We want a clamp that holds a hairdresser's practice head at the edge of a table, for students who work at home or in college. It's a cheap product, often packed in with a head, and we expect to sell about 200,000 a year. It has to go on any ordinary table top from 5 to 25 mm thick, by hand, without marking it, and nothing should drop off while you're opening it up to fit. Indoor use only.

The heads we buy weigh up to 1 kg. Each has a soft-lined hole in the bottom of the neck, 18 to 19.5 mm across and 60 mm deep, and the neck is up to 100 mm across down there. People push the head on with about 50 N and should be able to lift it straight off again. They need to turn it all the way round, tilt it at least 15 degrees in any direction, and lock it there by hand with no tools. Combing then pulls sideways with about 15 N, roughly 130 mm above the point it tilts about. Neither the head nor the clamp may shift.

It ships alongside the head, so keep it under 120 g and inside 250 x 90 x 90 mm, even with the clamp opened right up. How you make it and who supplies it is up to you.

## Design

**What the comb and the head ask for**

The comb's 15 N at 130 mm puts 1.95 N m on the tilting joint. A 1 kg head leaning 21.5 degrees adds about 0.47 N m (9.8 N x 48 mm), so the joint must hold 2.4 N m.

The joint sits 30.5 mm above the table. There the comb's moment is 15 N x 160 mm = 2.4 N m, or 2.9 N m with the lean. The clamp stands on a firm foot of 15.8 mm radius, so it starts to rock below 2.9 / 0.0158 = about 180 N of clamping. I design for 300 N.

**Decisions**

1. **A screw clamp, not a spring clamp.** A spring that gives 300 N at the pad takes about 300 N from the hand at equal levers, and its force changes with the table's thickness. A screw gives the same force on 5 mm and 25 mm. With a torque factor of 0.2, M6 needs 0.2 x 300 N x 6 mm = 0.36 N m. M8 would need 0.48 N m and a heavier screw. The M6 lead angle is 3.4 degrees, well under the friction angle, so the setting stays.

2. **One moulded frame in 30% glass-filled nylon.** It combines the C, the screw's boss and the threaded spigot that carries the head.
   - A steel strap would need the spigot made and fixed separately. The same frame, some 20 cm³, would weigh about 135 g in zinc, over the whole budget.
   - The spine is a T: a 15 x 4 mm flange inside, where the tension is, and a 5.5 mm rib standing 8.5 mm outside it.
   - At 300 N the straight spine sees 300 x 28.2 x 4.7 / 1,390 + 300 / 107 = about 31 MPa of tension. That is already at the yield of plain polypropylene.
   - The corners see more, so they are rounded to 9 and 11 mm inside. I estimate 45 MPa there, and 70 MPa of compression where the rib meets the spigot.

3. **A ball joint locked by one collar.** A hinge with a wing nut tilts one way only. A split socket needs its own cross screw and nut. A 28 mm ball in the spigot's top, held down by a screwed collar, turns and leans every way and locks both at once.
   - The collar's lip bears high on the ball. The seat touches it only 10 to 22 degrees below the equator, so it wedges: 390 N of squeeze becomes up to 390 / sin 16° = 1,400 N on the seat, less what friction takes, against 610 N at the lip.
   - Two spokes pushed with 45 N each at 34 mm give 3.06 N m. With friction of 0.2, thread and lip take 7.7 N mm per newton, hence the 390 N.

4. **Thread flanks of 40 degrees.** A turning head drags the lip round with 3.3 N mm per newton of squeeze. A square thread would resist with about 2.8, and the collar would work loose. At 40 degrees the thread resists with 3.7, so the ball slips first.

5. **A tapered, fluted post.** It grows from 16.5 to 20 mm over 52 mm, so an 18 mm hole wedges after 22 mm and a 19.5 mm hole after 45 mm. Six flutes leave lands that bite into the soft liner. The taper starts 34.5 mm above the ball's centre, which keeps a 100 mm neck clear of the spokes at full lean. The post passes the collar's 20.6 mm opening, and the ball does not. The neck is 11 mm thick, and the lean ends at 21.5 degrees when it meets the opening's rim.

6. **A pad that stops turning when it touches.** A plain screw end would scratch the table and walk. The pad swivels on a 9 mm ball. A ball that size headed onto the screw could not pass the M6 nut, so a separate acetal ball is pressed onto a 4.5 mm pin. Above the table, a soft ridged cap covers the foot.

7. **A stop against over-opening.** A lug pinched out of the screw lands on the nut when the jaws are 30.6 mm apart. With the pad level, its hub is then still 0.6 mm clear of the boss, so the screw can't drag the ball out of it.

8. **A small knob.** It is 19.5 mm wide, so 0.36 N m takes about 18 N from finger and thumb. A larger one would invite more torque than the frame likes.

**How each piece is made at 200,000 a year**

- **Frame:** injection moulded, parted in the plane of the C. One slide along the screw's axis cores the spigot, the nut's pocket and the screw's hole. It reaches the boss through a 12 mm hole in the spigot's floor.
- **Post:** the same nylon, parted along its axis. One slide forms flutes and bore, another cores the ball, so no section is a solid lump.
- **Collar:** the same nylon again, parted through spokes and ring. Its thread and lip form on a core that unscrews.
- **Jaw cap:** thermoplastic elastomer, soft enough for its barb to strip off the core.
- **Screw:** low-carbon steel, cold headed, thread rolled, zinc plated.
- **Knob:** polypropylene, moulded onto the plated screw.
- **Swivel ball and pad:** acetal and polypropylene mouldings.
- **Bought:** one ISO 4032 M6 nut. A steel nut takes the wear, and its pocket needs only a straight core.

**Putting it together through the spigot**

1. Mould the knob onto the screw.
2. Press the nut into the boss with a ram through the spigot. The nut's 11.5 mm corners pass the 12 mm hole.
3. Run the screw up through the nut, then pinch its lug.
4. Press the swivel ball onto the pin through the same hole.
5. Back the screw off and snap the jaw cap onto the spigot's foot. Its peg plugs the hole.
6. Lay the pad on the cap with the C upturned, and run the screw in until the ball snaps home.
7. Set the post on its seat and screw the collar down over it.

**Check against the brief**

- **Tables of 5 to 25 mm:** met; the jaws close fully and open to 30.6 mm. A 40 mm worktop does not fit. It would need a longer frame and screw, and use up nearly all the packing length.
- **No marks on the table:** to be tested.
- **Nothing drops off while opening:** to be tested. The lug stops the screw in time, but the ball's press fit and the pad's snap are untried. The collar and post do come off if the collar is fully unscrewed.
- **Holes of 18 to 19.5 mm:** met for fit. The grip against turning, and lifting off after a 50 N push, are to be tested. So is rocking under the comb, as a straight hole bears on the taper only near its mouth; if the lining doesn't stop it, the post needs a second bearing near its tip. Holes over 20 mm are not held.
- **Turn and tilt:** met; full turn and 21.5 degrees, against the 15 asked, with the collar eased an eighth of a turn.
- **Locked by hand, no tools:** met by calculation, with 45 N on each of two spokes; that gives about 3 N m of grip against the leaning head's 0.47 N m. Combing is the next point.
- **Head stays put when combed:** to be tested when fresh, missed after creep. I estimate about 3 N m when freshly tightened, against 2.4 needed. With a polypropylene collar it might fall to 1.6 N m after long creep, so the collar is moulded in the frame's glass-filled nylon, which creeps far less but adds 6.5 g. Until the grip left after creep is known, this stays a miss, and the collar must be nipped up again. A long test under load has to show that the joint then still holds 2.4 N m, which is 2.4 / 3 = 80% of the grip I estimate when fresh; if it doesn't, the spokes must be longer, so that the same hands squeeze the ball harder.
- **Clamp stays put when combed:** 300 N against 180 N by calculation when freshly tightened; to be tested. The sum leaves out the soft cap's give, and the force lost as C and cap creep. Both have to be worked out with the heavier C: 180 / 300 = 60% of the force must last, or the foot must be wider.
- **Mass under 120 g:** about 98 g as modelled; to be weighed again with the heavier C.
- **250 x 90 x 90 mm:** met; 227 mm long fully open, 75.4 mm across the spokes.
- **Cheap:** not costed; moulds, pieces and assembly have to be priced at 200,000 a year before release.
- **Weak spot:** a strong hand's 1 N m gives 1,000 / (0.2 x 6) = 830 N. I expect that to leave the C about 1.3 mm open for good, and it could crack a corner. The head would then fall. On an oiled thread, with a torque factor of 0.15, the same hand reaches 1,000 / (0.15 x 6) = 1,110 N, so the whole C, from boss to spigot, must be made heavy enough not to crack at that. Its section has to be worked out and tested at that load; it costs resin and part of the 22 g in hand.

The model that follows still has the light C. That holds up its release, and so do the long test of the joint and the pricing.

design.py (build123d, millimetres) builds the pieces and their assembly, and ends with product, the parts list, where each made piece names the folder of its shop programs. Its other words: bodies: what moves as one, the first standing still; joins: how the copies of a body hold; joints: a tree, each at 0 in the pose drawn; after: joints that move first; holds_by: the pair that keeps a setting, or hand, or load; stops: copies that meet at the end of a range; order: each copy with the way it comes from, and how far; show: about six seconds of the product at work; stands: false if it is held, hung or bolted down; mounted: what a wall, door or bench holds; set: formed after fitting; comes_out: pulls right out; carries: the load of its use; yearly: how many are made in a year; spec: the ratings, loads, sizes and flows of such a product; lead: screwed in along its way.

FILE: design.py
"""Mannequin head table clamp: a C-clamp that carries a fluted post on a lockable ball joint."""
from math import atan, cos, degrees, radians, sqrt, tan

from build123d import *


DRAFT, CORE_DRAFT, FACE_DRAFT = 1, 0.6, 3
WITNESS = 0.15  # the seam on boss and knob
ON_BASE = (Align.CENTER, Align.CENTER, Align.MIN)

# Frame: heights above the end of the knob, the spine toward +x
BOSS_D, BOSS_Z, BOSS_TOP = 15.5, 26, 39
THROAT, JAW_Z = 23.5, 85.5
FLANGE_W, FLANGE_T = 15, 4
RIB_X, RIB_TOP = 36, 95.5
RIB_W, RIB_FILLET = 5.5, 0.5
THROAT_R, RIB_R = (11, 9), (20, 12)  # lower and upper corner
EJECTOR_D, EJECTOR_DEPTH = 3.4, 0.15  # seats of the ejector pins, at (x, z)
FLANGE_EJECTORS, RIB_EJECTORS = [(19.6, 39.1), (22.3, 84.3)], [(15, 31), (28.5, 35.5), (32.5, 61), (32.5, 67.5)]
SPIGOT_D = 31.6
SPIGOT_Z, SPIGOT_TOP, SPIGOT_CHAMFER, BORE_D = 85, 110.5, 0.9, 24
SEAT_D = 26  # the seat's lower edge: a steep seat wedges the ball harder than the collar's lip does
FLOOR_T, FLOOR_CONE, FLOOR_FILLET = 3, 2, 0.8  # the spigot's floor, its underside a flat cone
SCREW_HOLE_D = 6.4
NUT_AF, NUT_H, NUT_SINK, NUT_TURN = 10, 5.2, 3.1, 30  # ISO 4032 M6, pressed into the boss from the throat
POCKET_AF, CRUSH_AF, CRUSH_R = 10.1, 9.7, 0.3  # six crush ribs grip any nut from 9.78 to 10 across flats

# Collar thread: a right-hand trapezoid. Its flanks hold harder than the lip drags, so a turning head leaves the collar set
PITCH, THREAD_Z, THREAD_DEPTH, THREAD_FLAT, FLANK = 2, 96.5, 0.8, 0.35, 40
THREAD_PLAY, TAKE_UP = 0.15, 0.12  # locked, the collar is drawn up against the flanks
COLLAR_TURNS, LEAD_IN, PILOT_D, PILOT_H = 6, 0.8, 32, 3  # a plain mouth centres the collar before its thread starts

# Ball post: heights above the ball's centre
BALL_D, BALL_Z, BALL_DROP, NECK_D, NECK_FILLET = 28, 113, 10, 11, 1
POST_D, POST_Z, TIP_D, TIP_Z, TIP_EDGE = 20, 34.5, 16.5, 86.5, 0.6  # the taper that the head sits on
FLUTES, FLUTE_R, FLUTE_DEPTH, FLUTE_Z = 6, 3.4, 1.9, 42
TIP_CORE_D, NECK_CORE_D, BALL_CORE_D = 10, 4, 17.5
TIP_CORE_Z, NECK_CORE_Z, BALL_CORE_Z = 30.5, (10, 14), 4.5
GATE_FLAT = 0.4  # keeps a gate's scar below the skin of a ball

# Collar: heights above its skirt
BARREL_D, COLLAR_Z, COLLAR_H, COLLAR_EDGE = 38, 100.5, 22, 1.2
OPENING_D, OPENING_FLARE, CROWN = 20.6, 0.4, 1.5  # the flare, at the top of the crowned roof, is the post's tilt stop
LIP_D, ROOF_SLOPE, ROOF_FILLET = 22.2, 35, 2.2  # the lip bears high on the ball, from the opening out to LIP_D
SPOKES, SPOKE_ANGLE, SPOKE_Z = 5, 9, 16
SPOKE_ROOT_R, SPOKE_ROOT_D, SPOKE_R, SPOKE_END_D = 17, 5.4, 34, 7.4
SPOKE_FLAT = 2.4  # above the spoke's axis: a flat top keeps it thin enough to mould
RING_R, RING_D = 27.5, 3.8
GRIP_W, GRIP_H, GRIP_Z, GRIP_EDGE = 5.2, 1, 0.5, 0.9

# Jaw cap: heights above its ridged face
CAP_D, CAP_H, SEAM_Z, SEAM_R = 42, 10.5, 4, 0.25
RIDGE_PITCH, RIDGE_DEPTH, RIDGE_ANGLE = 1, 0.4, 30
CAP_T, NOTCH_W, NOTCH_X = 2.5, 15.4, 17
PEG_D, PEG_CORE_D, BARB, BARB_H = 12, 6, 0.6, 2.5  # the peg plugs the hole that the press rams pass through

# Clamp screw, M6 x 1, and the knob that is moulded on it
SCREW_D, SCREW_PITCH, SCREW_END = 6, 1, 66
THREAD_FROM = 18.5  # the knob's mould shuts on plain shank below it
HEAD_D, HEAD_AF, HEAD_Z, HEAD_H, BREAK = 10, 6.2, 4.5, 4, 0.3  # a flatted head and a knurled shank lie in the knob
PIN_D, PIN_BLANK_D, PIN_L = 4.5, 4.35, 5.5  # over its knurl and before knurling, slim enough to pass the nut
LUG_Z, LUG_H, LUG_W, LUG_R, DENT_R, LUG_ANGLE = 63, 1.7, 2, 3.9, 1.4, 130  # the opening stop, which lands on the nut
KNOB_W, KNOB_H, KNOB_T, KNOB_EDGE, KNOB_TAPER = 19.5, 15, 10, 1.2, 0.3
KNOB_NECK_D, KNOB_NECK_Z = 7.6, 16.5
DISH_W, DISH_H = 14.5, 10.5
DISH = [(0, 1), (0.4, 0.97), (0.65, 0.7), (0.8, 0.35)]  # depth, and share of the full size

# Pad, and the ball that it swivels on: heights above that ball's centre
SWIVEL_D, SWIVEL_DROP = 9, 3.3
PIN_GRIP, PIN_LEAD, PIN_LEAD_D, SHOULDER_GAP = 0.2, 1, 4.7, 0.2  # the pin bottoms in the ball and leaves its thin rim unloaded
PAD_D, PAD_Z, PAD_T, PAD_SEAM = 24, 6.5, 3, 1
HUB_D, HUB_FILLET, HUB_STEP, HUB_STEP_Z, HUB_END_D, HUB_Z = 13, 0.5, 0.3, 2, 11.5, -2.8
SLIT_W, SLIT_H = 1.5, 6
SOCKET_D, SOCKET_MOUTH_D = 9.2, 8.3
RECESS_D, RECESS_FLOOR_D, RECESS_DEPTH = 9, 7, 1.8

COLLAR_TURN, POST_TURN, KNOB_TURN, PAD_TURN = 39, -5, -72, -15

SWIVEL_Z = SCREW_END + SHOULDER_GAP + SWIVEL_DROP
CAP_Z = SPIGOT_Z - CAP_T
NUT_Z = BOSS_TOP - NUT_SINK - NUT_H


def on_ball(diameter, known):
    """The other coordinate of a point on a ball's outline."""
    return sqrt((diameter / 2) ** 2 - known**2)


def lean(height, angle=DRAFT):
    return height * tan(radians(angle))


def thread_groove(root, mouth):
    """One turn of the collar thread's groove, between two radii, starting on +x at z = 0."""
    wide = THREAD_FLAT + 2 * lean(abs(mouth - root), FLANK)
    relief = lean(THREAD_FLAT / 2, FACE_DRAFT)
    with BuildPart() as turn:
        with BuildLine() as path:
            Helix(PITCH, PITCH, root)
        with BuildSketch(Plane.XZ):
            Polygon((root + relief, -THREAD_FLAT / 2), (mouth, -wide / 2), (mouth, wide / 2), (root - relief, THREAD_FLAT / 2), align=None)
        sweep(path=path.line, is_frenet=True)
    return turn.part


def c_outline(x, bottom, top, radii):
    """The side view of one layer of the C, from the screw's axis out to x."""
    with BuildSketch() as outline:
        with Locations((0, bottom)):
            Rectangle(x, top - bottom, align=Align.MIN)
        for z, radius in zip((bottom, top), radii):
            fillet(outline.vertices().sort_by_distance((x, z))[0], radius)
    return outline.sketch


def make_nut():
    corner = NUT_AF / 2 / cos(radians(30))
    edge = lean(corner - NUT_AF / 2, 30)
    with BuildPart() as nut:
        with BuildSketch():
            RegularPolygon(corner, 6)
        extrude(amount=NUT_H)
        with BuildSketch(Plane.XZ):
            Polygon((SCREW_D / 2, 0), (NUT_AF / 2, 0), (corner, edge), (corner, NUT_H - edge),
                    (NUT_AF / 2, NUT_H), (SCREW_D / 2, NUT_H), align=None)
        revolve(mode=Mode.INTERSECT)
    return nut.part


def spigot_room():
    """The hollow of the spigot: ball seat, bore, and the hole for the cap's peg."""
    floor, below = SPIGOT_Z + FLOOR_T, SPIGOT_Z - 1
    seat = (SEAT_D / 2, BALL_Z - on_ball(BALL_D, SEAT_D / 2))
    rim = (on_ball(BALL_D, BALL_Z - SPIGOT_TOP), SPIGOT_TOP)
    corner = (BORE_D / 2 - lean(THREAD_Z - floor, CORE_DRAFT), floor)
    with BuildPart() as room:
        with BuildSketch(Plane.XZ) as section:
            with BuildLine():
                Polyline(rim, (0, SPIGOT_TOP), (0, below), (PEG_D / 2, below), (PEG_D / 2 + lean(FLOOR_T), floor),
                         corner, (BORE_D / 2, THREAD_Z), seat)
                RadiusArc(seat, rim, -BALL_D / 2)
            make_face()
            fillet(section.vertices().sort_by_distance(corner)[0], FLOOR_FILLET)
        revolve()
    return room.part


def boss_room():
    """The hollow of the boss: the nut's pocket, open toward the throat, and the screw's hole through its floor."""
    with BuildPart() as room:
        with BuildSketch(Plane.XY.offset(NUT_Z)):
            RegularPolygon(POCKET_AF / 2, 6, major_radius=False, rotation=NUT_TURN)
        extrude(amount=BOSS_TOP - NUT_Z, taper=-CORE_DRAFT)
        Cone(SCREW_HOLE_D / 2 - lean(BOSS_Z, CORE_DRAFT), SCREW_HOLE_D / 2 + lean(NUT_Z - BOSS_Z, CORE_DRAFT), NUT_Z, align=ON_BASE)
    return room.part


def make_frame():
    r = SPIGOT_D / 2
    groove = thread_groove(r - THREAD_DEPTH, r + 0.1)
    throat = c_outline(THROAT, BOSS_TOP, JAW_Z, THROAT_R)
    flange = c_outline(THROAT + FLANGE_T, BOSS_TOP - FLANGE_T, JAW_Z + FLANGE_T, [c + FLANGE_T for c in THROAT_R])
    rib = c_outline(RIB_X, BOSS_Z, RIB_TOP, RIB_R)
    with BuildPart() as frame:
        # T-section C: a wide flange inside, a narrower rib outside
        for outline, width in ((rib, RIB_W), (flange, FLANGE_W)):
            with BuildSketch(Plane.XZ):
                add(outline)
                add(throat, mode=Mode.SUBTRACT)
            extrude(amount=width / 2, both=True, taper=DRAFT)
        rib_roots = [e for e in frame.edges() if abs(abs(e.center().Y) - RIB_W / 2) < 0.01 and e.is_interior]
        fillet(rib_roots, RIB_FILLET)
        for width, seats in ((RIB_W, RIB_EJECTORS), (FLANGE_W, FLANGE_EJECTORS)):
            with BuildSketch(Plane.XZ.offset(width / 2)):
                with Locations(*seats):
                    Circle(EJECTOR_D / 2)
            extrude(amount=-EJECTOR_DEPTH, mode=Mode.SUBTRACT)
        # boss, its ends drafted from the parting
        with BuildPart():
            with BuildSketch(Plane.XZ):
                with Locations((0, BOSS_Z)):
                    Rectangle(2 * BOSS_D, BOSS_TOP - BOSS_Z, align=(Align.CENTER, Align.MIN))
            extrude(amount=BOSS_D, both=True, taper=DRAFT)
            with BuildSketch():
                Circle(BOSS_D / 2)
                Rectangle(BOSS_D + 2 * WITNESS, 2 * WITNESS)
            extrude(amount=JAW_Z, mode=Mode.INTERSECT)
        add(boss_room(), mode=Mode.SUBTRACT)
        with Locations((0, 0, NUT_Z)), PolarLocations(CRUSH_AF / 2 + CRUSH_R, 6, NUT_TURN + 30):
            Cylinder(CRUSH_R, NUT_H, align=ON_BASE)
        # threaded spigot
        with BuildSketch(Plane.XZ):
            Polygon((0, SPIGOT_Z - lean(r, FLOOR_CONE)), (r, SPIGOT_Z), (r, SPIGOT_TOP - SPIGOT_CHAMFER),
                    (r - SPIGOT_CHAMFER, SPIGOT_TOP), (0, SPIGOT_TOP), align=None)
        revolve()
        add(spigot_room(), mode=Mode.SUBTRACT)
        for turn in range(round((SPIGOT_TOP - THREAD_Z) / PITCH) + 1):
            add(Pos(0, 0, THREAD_Z + turn * PITCH) * groove, mode=Mode.SUBTRACT)
    return frame.part


def make_jaw_cap():
    r, bore, peg, barb_z = CAP_D / 2, SPIGOT_D / 2, PEG_D / 2, CAP_T + FLOOR_T
    with BuildPart() as cap:
        # a cup round the foot of the spigot, with a hollow barbed peg and a bead at its seam
        with BuildSketch(Plane.XZ):
            Polygon((0, 0), (r - lean(SEAM_Z, FACE_DRAFT), 0), (r, SEAM_Z), (r - lean(CAP_H - SEAM_Z, FACE_DRAFT), CAP_H),
                    (bore + lean(CAP_H - CAP_T), CAP_H), (bore, CAP_T), (peg, CAP_T - lean(bore - peg, FLOOR_CONE)), (peg, barb_z),
                    (peg + BARB, barb_z), (peg + BARB, barb_z + BARB), (peg - BARB, barb_z + BARB_H),
                    (PEG_CORE_D / 2, barb_z + BARB_H), (PEG_CORE_D / 2 - lean(FLOOR_T + BARB_H), CAP_T), (0, CAP_T), align=None)
            with Locations((r - SEAM_R / 3, SEAM_Z)):
                Circle(SEAM_R)
        revolve()
        # the notch clears the arm and its corner, and keeps the cap from turning
        with BuildSketch(Plane.YZ.offset(PEG_D)):
            with Locations((0, CAP_T)):
                Trapezoid(NOTCH_W, CAP_H, 90 + DRAFT, align=(Align.CENTER, Align.MIN))
        extrude(amount=r, mode=Mode.SUBTRACT)
        with Locations((NOTCH_X, 0, 0)):
            Box(r, NOTCH_W, CAP_T, align=(Align.MIN, Align.CENTER, Align.MIN), mode=Mode.SUBTRACT)
        # grip ridges
        with BuildSketch(Plane.YZ.rotated((0, 0, RIDGE_ANGLE))):
            with GridLocations(RIDGE_PITCH, 0, round(CAP_D / RIDGE_PITCH) - 1, 1):
                Polygon((-RIDGE_DEPTH, 0), (RIDGE_DEPTH, 0), (0, RIDGE_DEPTH), align=None)
        extrude(amount=r, both=True, mode=Mode.SUBTRACT)
    return cap.part


def post_cores():
    """Half sections of the post's hollows, from under the ball and from the tip. They meet in the neck."""
    ball, neck, tip = BALL_CORE_D / 2, NECK_CORE_D / 2, TIP_CORE_D / 2
    low, high = NECK_CORE_Z
    lower = [(0, -BALL_DROP), (ball, -BALL_DROP), (ball - lean(BALL_DROP + BALL_CORE_Z, CORE_DRAFT), BALL_CORE_Z),
             (neck + lean(high - low, FACE_DRAFT), low), (neck, high), (0, high)]
    upper = [(0, high), (neck, high), (tip - lean(TIP_Z - TIP_CORE_Z, CORE_DRAFT), TIP_CORE_Z), (tip, TIP_Z), (0, TIP_Z)]
    return lower, upper


def make_post():
    foot, neck, tip = (on_ball(BALL_D, BALL_DROP), -BALL_DROP), (NECK_D / 2, on_ball(BALL_D, NECK_D / 2)), (TIP_D / 2, TIP_Z)
    taper = degrees(atan((POST_D - TIP_D) / 2 / (TIP_Z - POST_Z)))
    flute_x = POST_D / 2 - lean(FLUTE_Z - POST_Z, taper) + FLUTE_R - FLUTE_DEPTH
    with BuildPart() as flute:
        with BuildSketch(Plane.XZ):
            with BuildLine():
                RadiusArc((0, -FLUTE_R), (FLUTE_R, 0), -FLUTE_R)
                Polyline((FLUTE_R, 0), (FLUTE_R, TIP_Z), (0, TIP_Z), (0, -FLUTE_R))
            make_face()
        revolve()
    with BuildPart() as post:
        with BuildSketch(Plane.XZ) as section:
            with BuildLine():
                ThreePointArc(foot, (BALL_D / 2, 0), neck)
                Polyline(neck, (POST_D / 2, POST_Z), tip, (0, TIP_Z), (0, -BALL_DROP), foot)
            make_face()
            for corner, radius in ((neck, NECK_FILLET), (tip, TIP_EDGE)):
                fillet(section.vertices().sort_by_distance(corner)[0], radius)
            for core in post_cores():
                Polygon(*core, align=None, mode=Mode.SUBTRACT)
        revolve()
        with PolarLocations(flute_x, FLUTES):
            add(Pos(0, 0, FLUTE_Z) * Rot(0, -taper, 0) * flute.part, mode=Mode.SUBTRACT)
        split(bisect_by=Plane.YZ.offset(BALL_D / 2 - GATE_FLAT), keep=Keep.BOTTOM)
    return post.part


def make_collar():
    r, root = BARREL_D / 2, SPIGOT_D / 2 + THREAD_PLAY
    centre, engaged, crest = BALL_Z - COLLAR_Z, SPIGOT_TOP - COLLAR_Z, root - THREAD_DEPTH
    lip_in, lip_out = ((d / 2, centre + on_ball(BALL_D, d / 2)) for d in (OPENING_D, LIP_D))
    roof = lip_out[1] - lean(crest - LIP_D / 2, ROOF_SLOPE)
    roof_corner, shoulder = (crest - lean(roof - engaged), roof), (r - lean(COLLAR_H - SPOKE_Z), COLLAR_H)
    pilot = PILOT_D / 2 + lean(PILOT_H)
    mouth = [(crest + lean(engaged - PILOT_H), PILOT_H + lean(THREAD_DEPTH, FLANK)), (PILOT_D / 2, PILOT_H),
             (pilot, LEAD_IN), (pilot + LEAD_IN, 0)]
    groove = thread_groove(root, crest - 0.1)
    groove_z = (THREAD_Z - COLLAR_Z + PITCH * (180 + COLLAR_TURN) / 360 + TAKE_UP) % PITCH
    with BuildPart() as spoke:
        with BuildSketch():
            with BuildLine():
                side = Line((SPOKE_ROOT_R, SPOKE_ROOT_D / 2), (SPOKE_R, SPOKE_END_D / 2))
                end = RadiusArc(side @ 1, (SPOKE_R + SPOKE_END_D / 2, 0), SPOKE_END_D / 2)
                Polyline(end @ 1, (SPOKE_ROOT_R, 0), side @ 0)
            make_face()
        revolve(axis=Axis.X)
        split(bisect_by=Plane.XY.offset(SPOKE_FLAT), keep=Keep.BOTTOM)
    with BuildPart() as collar:
        # barrel, with the lip that bears on the ball
        with BuildSketch(Plane.XZ) as section:
            with BuildLine():
                Polyline(lip_out, roof_corner, *mouth, (r - lean(SPOKE_Z), 0), (r, SPOKE_Z), shoulder,
                         (OPENING_D / 2 + OPENING_FLARE, COLLAR_H + CROWN), lip_in)
                RadiusArc(lip_in, lip_out, BALL_D / 2)
            make_face()
            for corner, radius in ((roof_corner, ROOF_FILLET), (shoulder, COLLAR_EDGE)):
                fillet(section.vertices().sort_by_distance(corner)[0], radius)
        revolve()
        # a grip rib under each spoke
        with BuildSketch(Plane.XY.offset(SPOKE_Z)):
            with PolarLocations(r, SPOKES, SPOKE_ANGLE):
                RectangleRounded(2 * GRIP_H, GRIP_W, GRIP_EDGE)
        extrude(amount=SPOKE_Z - GRIP_Z, dir=(0, 0, -1), taper=DRAFT)
        # spokes and their ring
        with Locations((0, 0, SPOKE_Z)):
            with PolarLocations(0, SPOKES, SPOKE_ANGLE):
                add(spoke.part)
            Torus(RING_R, RING_D / 2)
        for turn in range(COLLAR_TURNS):
            add(Pos(0, 0, groove_z + turn * PITCH) * groove, mode=Mode.SUBTRACT)
    return collar.part


def screw_outline(blank_d=None):
    """Half the screw's section, from head to pin; with blank_d, as it is before thread and knurl are rolled."""
    r, head, head_top, tip = SCREW_D / 2, HEAD_D / 2, HEAD_Z + HEAD_H, SCREW_END + PIN_L
    pin = (PIN_BLANK_D if blank_d else PIN_D) / 2
    shank = [(r, THREAD_FROM), (blank_d / 2, THREAD_FROM + SCREW_PITCH / 2), (blank_d / 2, SCREW_END)] if blank_d else [(r, SCREW_END)]
    return [(0, HEAD_Z), (head - BREAK, HEAD_Z), (head, HEAD_Z + BREAK), (head, head_top - BREAK), (head - BREAK, head_top),
            (r + BREAK, head_top), (r, head_top + BREAK), *shank, (pin, SCREW_END), (pin, tip - BREAK), (PIN_D / 2 - BREAK, tip), (0, tip)]


def screw_blank():
    """The screw before it is staked."""
    with BuildPart() as screw:
        with BuildSketch(Plane.XZ):
            Polygon(*screw_outline(), align=None)
        revolve()
        # two flats on the head share the knob's torque with the knurl
        Box(2 * HEAD_D, HEAD_AF, 2 * SCREW_END, align=ON_BASE, mode=Mode.INTERSECT)
    return screw.part


def make_screw():
    with BuildPart() as screw:
        add(screw_blank())
        # two jaws pinch a lug out of the thread's last turns
        with Locations(Location((0, 0, LUG_Z), (0, 0, LUG_ANGLE))), Locations((DENT_R, 0, 0)):
            for width, mode in ((SCREW_D, Mode.SUBTRACT), (LUG_W, Mode.ADD)):
                Box(LUG_R - DENT_R, width, LUG_H, align=(Align.MIN, Align.CENTER, Align.MIN), mode=mode)
    return screw.part


def knob_body():
    """The knob with no room for the screw."""
    with BuildPart() as dish:
        for depth, share in DISH:
            with BuildSketch(Plane.XY.offset(KNOB_T / 2 - depth)):
                Ellipse(share * DISH_W / 2, share * DISH_H / 2)
        loft(ruled=True)
    with BuildPart() as knob:
        # an oval paddle, widest at its seam
        for y, taper in ((-KNOB_T / 2, KNOB_TAPER), (0, 0), (KNOB_T / 2, KNOB_TAPER)):
            with BuildSketch(Plane.XZ.offset(y)):
                with Locations((0, KNOB_H / 2)):
                    Ellipse(KNOB_W / 2 - taper, KNOB_H / 2 - taper)
        loft(ruled=True)
        rims = knob.edges().group_by(Axis.Y)
        fillet(rims[0] + rims[-1], KNOB_EDGE)
        with BuildSketch(Plane.XZ):
            with Locations((0, KNOB_H / 2)):
                Ellipse(KNOB_W / 2 + WITNESS, KNOB_H / 2 + WITNESS)
        extrude(amount=WITNESS, both=True)
        with Locations((0, 0, KNOB_H / 2)):
            Cylinder(KNOB_NECK_D / 2, KNOB_NECK_Z - KNOB_H / 2, align=ON_BASE)
            for side in (90, -90):
                add(Rot(side, 0, 0) * dish.part, mode=Mode.SUBTRACT)
    return knob.part


def make_knob():
    with BuildPart() as knob:
        add(knob_body())
        add(screw_blank(), mode=Mode.SUBTRACT)
    return knob.part


def make_swivel_ball():
    with BuildPart() as ball:
        Sphere(SWIVEL_D / 2)
        split(bisect_by=Plane.XY.offset(-SWIVEL_DROP))
        split(bisect_by=Plane.YZ.offset(SWIVEL_D / 2 - GATE_FLAT), keep=Keep.BOTTOM)
        with Locations((0, 0, -SWIVEL_DROP)):
            Cylinder((PIN_D - PIN_GRIP) / 2, PIN_L - SHOULDER_GAP, align=ON_BASE, mode=Mode.SUBTRACT)
            Cone(PIN_LEAD_D / 2, (PIN_D - PIN_GRIP) / 2, PIN_LEAD, align=ON_BASE, mode=Mode.SUBTRACT)
    return ball.part

def make_pad():
    r, socket, top = PAD_D / 2, SOCKET_D / 2, PAD_Z + PAD_T
    barb = (SOCKET_MOUTH_D / 2, -on_ball(SOCKET_D, SOCKET_MOUTH_D / 2))
    step = HUB_D / 2 - lean(PAD_Z - HUB_STEP_Z, FACE_DRAFT)
    with BuildPart() as pad:
        with BuildSketch(Plane.XZ) as section:
            with BuildLine():
                Polyline(barb, (SWIVEL_D / 2, HUB_Z), (HUB_END_D / 2, HUB_Z), (step - HUB_STEP, HUB_STEP_Z), (step, HUB_STEP_Z),
                         (HUB_D / 2, PAD_Z), (r - lean(PAD_SEAM, FACE_DRAFT), PAD_Z), (r, PAD_Z + PAD_SEAM),
                         (r - lean(PAD_T - PAD_SEAM, FACE_DRAFT), top), (RECESS_D / 2, top),
                         (RECESS_FLOOR_D / 2, top - RECESS_DEPTH), (0, top - RECESS_DEPTH), (0, socket))
                ThreePointArc((0, socket), (socket, 0), barb)
            make_face()
            fillet(section.vertices().sort_by_distance((HUB_D / 2, PAD_Z))[0], HUB_FILLET)
        revolve()
        # two slits let the hub spring over the ball
        with BuildSketch(Plane.YZ):
            with Locations((0, HUB_Z)):
                Trapezoid(SLIT_W, SLIT_H, 90 - FACE_DRAFT, align=(Align.CENTER, Align.MIN))
        extrude(amount=HUB_D, both=True, mode=Mode.SUBTRACT)
    return pad.part

if __name__ == "__main__":
    assembly = Compound(children=[
        Location((0, 0, 0)) * make_frame(),  # Frame-1
        Location((0, 0, NUT_Z), (0, 0, NUT_TURN)) * make_nut(),  # Nut-1
        Location((0, 0, CAP_Z)) * make_jaw_cap(),  # Jaw cap-1
        Location((0, 0, BALL_Z), (0, 0, POST_TURN)) * make_post(),  # Post-1
        Location((0, 0, COLLAR_Z), (0, 0, COLLAR_TURN)) * make_collar(),  # Collar-1
        Location((0, 0, 0), (0, 0, KNOB_TURN)) * make_screw(),  # Screw-1
        Location((0, 0, 0), (0, 0, KNOB_TURN)) * make_knob(),  # Knob-1
        Location((0, 0, SWIVEL_Z)) * make_swivel_ball(),  # Swivel ball-1
        Location((0, 0, SWIVEL_Z), (0, 0, PAD_TURN)) * make_pad(),  # Pad-1
    ])

UP, DOWN, FRONT = [0, 0, 1], [0, 0, -1], [-1, 0, 0]
# Joint travel in degrees: the clamp opens to a table 30 thick
SHUT = 360 * (CAP_Z - SWIVEL_Z - PAD_Z - PAD_T) / SCREW_PITCH
OPEN = 360 * (NUT_Z + NUT_H - LUG_Z) / SCREW_PITCH
UNSCREWED = -360 * (SPIGOT_TOP - COLLAR_Z - PILOT_H) / PITCH
EASED, TILT, SWIVEL = -45, 21.5, 23
# Where a comb pulls on the head, and where a hand turns the collar
COMB_Z = BALL_Z + 130
SPOKE_TIP = Rot(0, 0, COLLAR_TURN + SPOKE_ANGLE) * Pos(SPOKE_R, 0, COLLAR_Z + SPOKE_Z)

product = {
    "name": "Mannequin head table clamp",
    "yearly": 200000,
    "pieces": {
        "Frame": {"folder": "frame", "material": "PA6-GF30", "finish": "black plastic"},
        "Nut": {"bought": "ISO4032 M6"},
        "Jaw cap": {"folder": "jaw_cap", "material": "TPE", "finish": "black plastic"},
        "Post": {"folder": "post", "material": "PA6-GF30", "finish": "black plastic"},
        "Collar": {"folder": "collar", "material": "PA6-GF30", "finish": "black plastic"},
        "Screw": {"folder": "screw", "material": "cold-heading steel C10C", "finish": "zinc steel", "set": True,
                  "threads": [{"male": True, "d": SCREW_D, "pitch": SCREW_PITCH, "from": [0, 0, THREAD_FROM], "to": [0, 0, SCREW_END]}]},
        "Knob": {"folder": "knob", "material": "PP", "finish": "black plastic"},
        "Swivel ball": {"folder": "swivel_ball", "material": "acetal (POM)", "finish": "black plastic"},
        "Pad": {"folder": "pad", "material": "PP", "finish": "black plastic"},
    },
    "bodies": {
        "frame": ["Frame-1", "Nut-1", "Jaw cap-1"],
        "screw": ["Screw-1", "Knob-1", "Swivel ball-1"],
        "pad": ["Pad-1"],
        "collar": ["Collar-1"],
        "post": ["Post-1"],
    },
    "joins": [
        ["Nut-1", "Frame-1", "press"],
        ["Jaw cap-1", "Frame-1", "snap"],
        ["Knob-1", "Screw-1", "overmould"],
        ["Swivel ball-1", "Screw-1", "press"],
        ["Pad-1", "Swivel ball-1", "snap"],
    ],
    "joints": [
        {"name": "clamp", "type": "screw", "on": "frame", "moves": "screw", "at": [0, 0, BOSS_TOP], "axis": UP,
         "pitch": SCREW_PITCH, "range": [OPEN, SHUT]},
        {"name": "swivel", "type": "ball", "on": "screw", "moves": "pad", "at": [0, 0, SWIVEL_Z], "axis": UP,
         "range": [-SWIVEL, SWIVEL], "after": {"clamp": OPEN / 2}, "holds_by": "load"},
        # the lip meets the ball at 0; the hand squeezes it further, by less than the 70 degrees or so that a polypropylene collar would give
        {"name": "lock", "type": "screw", "on": "frame", "moves": "collar", "at": [0, 0, COLLAR_Z], "axis": DOWN,
         "pitch": PITCH, "range": [UNSCREWED, 0], "comes_out": True},
        # the post also lifts out once the collar is off
        {"name": "head", "type": "ball", "on": "frame", "moves": "post", "at": [0, 0, BALL_Z], "axis": UP,
         "range": [-TILT, TILT], "after": {"lock": EASED}, "holds_by": ["Collar-1", "Post-1"]},
    ],
    "stops": [
        {"joint": "clamp", "at": OPEN, "between": ["Screw-1", "Nut-1"]},
        {"joint": "clamp", "at": SHUT, "between": ["Pad-1", "Jaw cap-1"]},
        {"joint": "lock", "at": 0, "between": ["Collar-1", "Post-1"]},
    ],
    "order": [
        {"put": ["Frame-1"]},
        # nut and ball are pressed straight home by rams that come down through the spigot
        {"put": ["Nut-1"], "from": UP, "travel": 85},
        # the knob is moulded round the screw, not pushed on
        {"group": "thumb screw", "steps": [{"put": ["Screw-1"]}, {"put": ["Knob-1"], "from": DOWN, "travel": 14}]},
        {"put": ["@thumb screw"], "from": DOWN, "travel": 50},  # its lug is staked once it is through the nut
        {"put": ["Swivel ball-1"], "from": UP, "travel": 50},
        {"put": ["Jaw cap-1"], "path": [[0, 0, CAP_T - CAP_H], [-CAP_D, 0, 0]]},
        # the screw is backed off for cap and pad, then run up until its ball snaps into the pad
        {"put": ["Pad-1"], "path": [[0, 0, 5], [-CAP_D, 0, 0]]},
        {"put": ["Post-1"], "from": UP, "travel": 15},
        {"put": ["Collar-1"], "path": [[0, 0, SPIGOT_TOP - COLLAR_Z], [0, 0, BALL_DROP + TIP_Z]], "lead": PITCH, "at": [0, 0, COLLAR_Z]},
    ],
    "show": [
        {"move": {"clamp": -24 * 360}, "seconds": 1.5},
        {"move": {"clamp": -15 * 360}, "seconds": 1},
        {"move": {"lock": EASED}, "seconds": 0.6},
        {"move": {"head.tilt": 20}, "seconds": 0.8},
        {"move": {"head.tilt": 0, "head.lean": -20, "head.turn": 180}, "seconds": 1.4},
        {"move": {"lock": 0}, "seconds": 0.6},
    ],
    "stands": False,
    "mounted": ["Jaw cap-1"],  # the table is squeezed between this cap and the pad
    "carries": [{"on": ["Post-1"], "newtons": 50}],
    "spec": {
        "size": [None, None, 200],
        "grams": 98,
        "loads": [
            {"on": "Pad-1", "newtons": 300, "way": DOWN},
            {"on": "Post-1", "newtons": 15, "way": FRONT, "at": [0, 0, COMB_Z]},
            {"joint": "clamp", "newton_metres": 0.4},
            {"joint": "lock", "newton_metres": 3},
            {"on": "Collar-1", "newtons": 45, "way": list(SPOKE_TIP.y_axis.direction), "at": list(SPOKE_TIP.position)},  # one of two spokes in the hand
        ],
    },
}
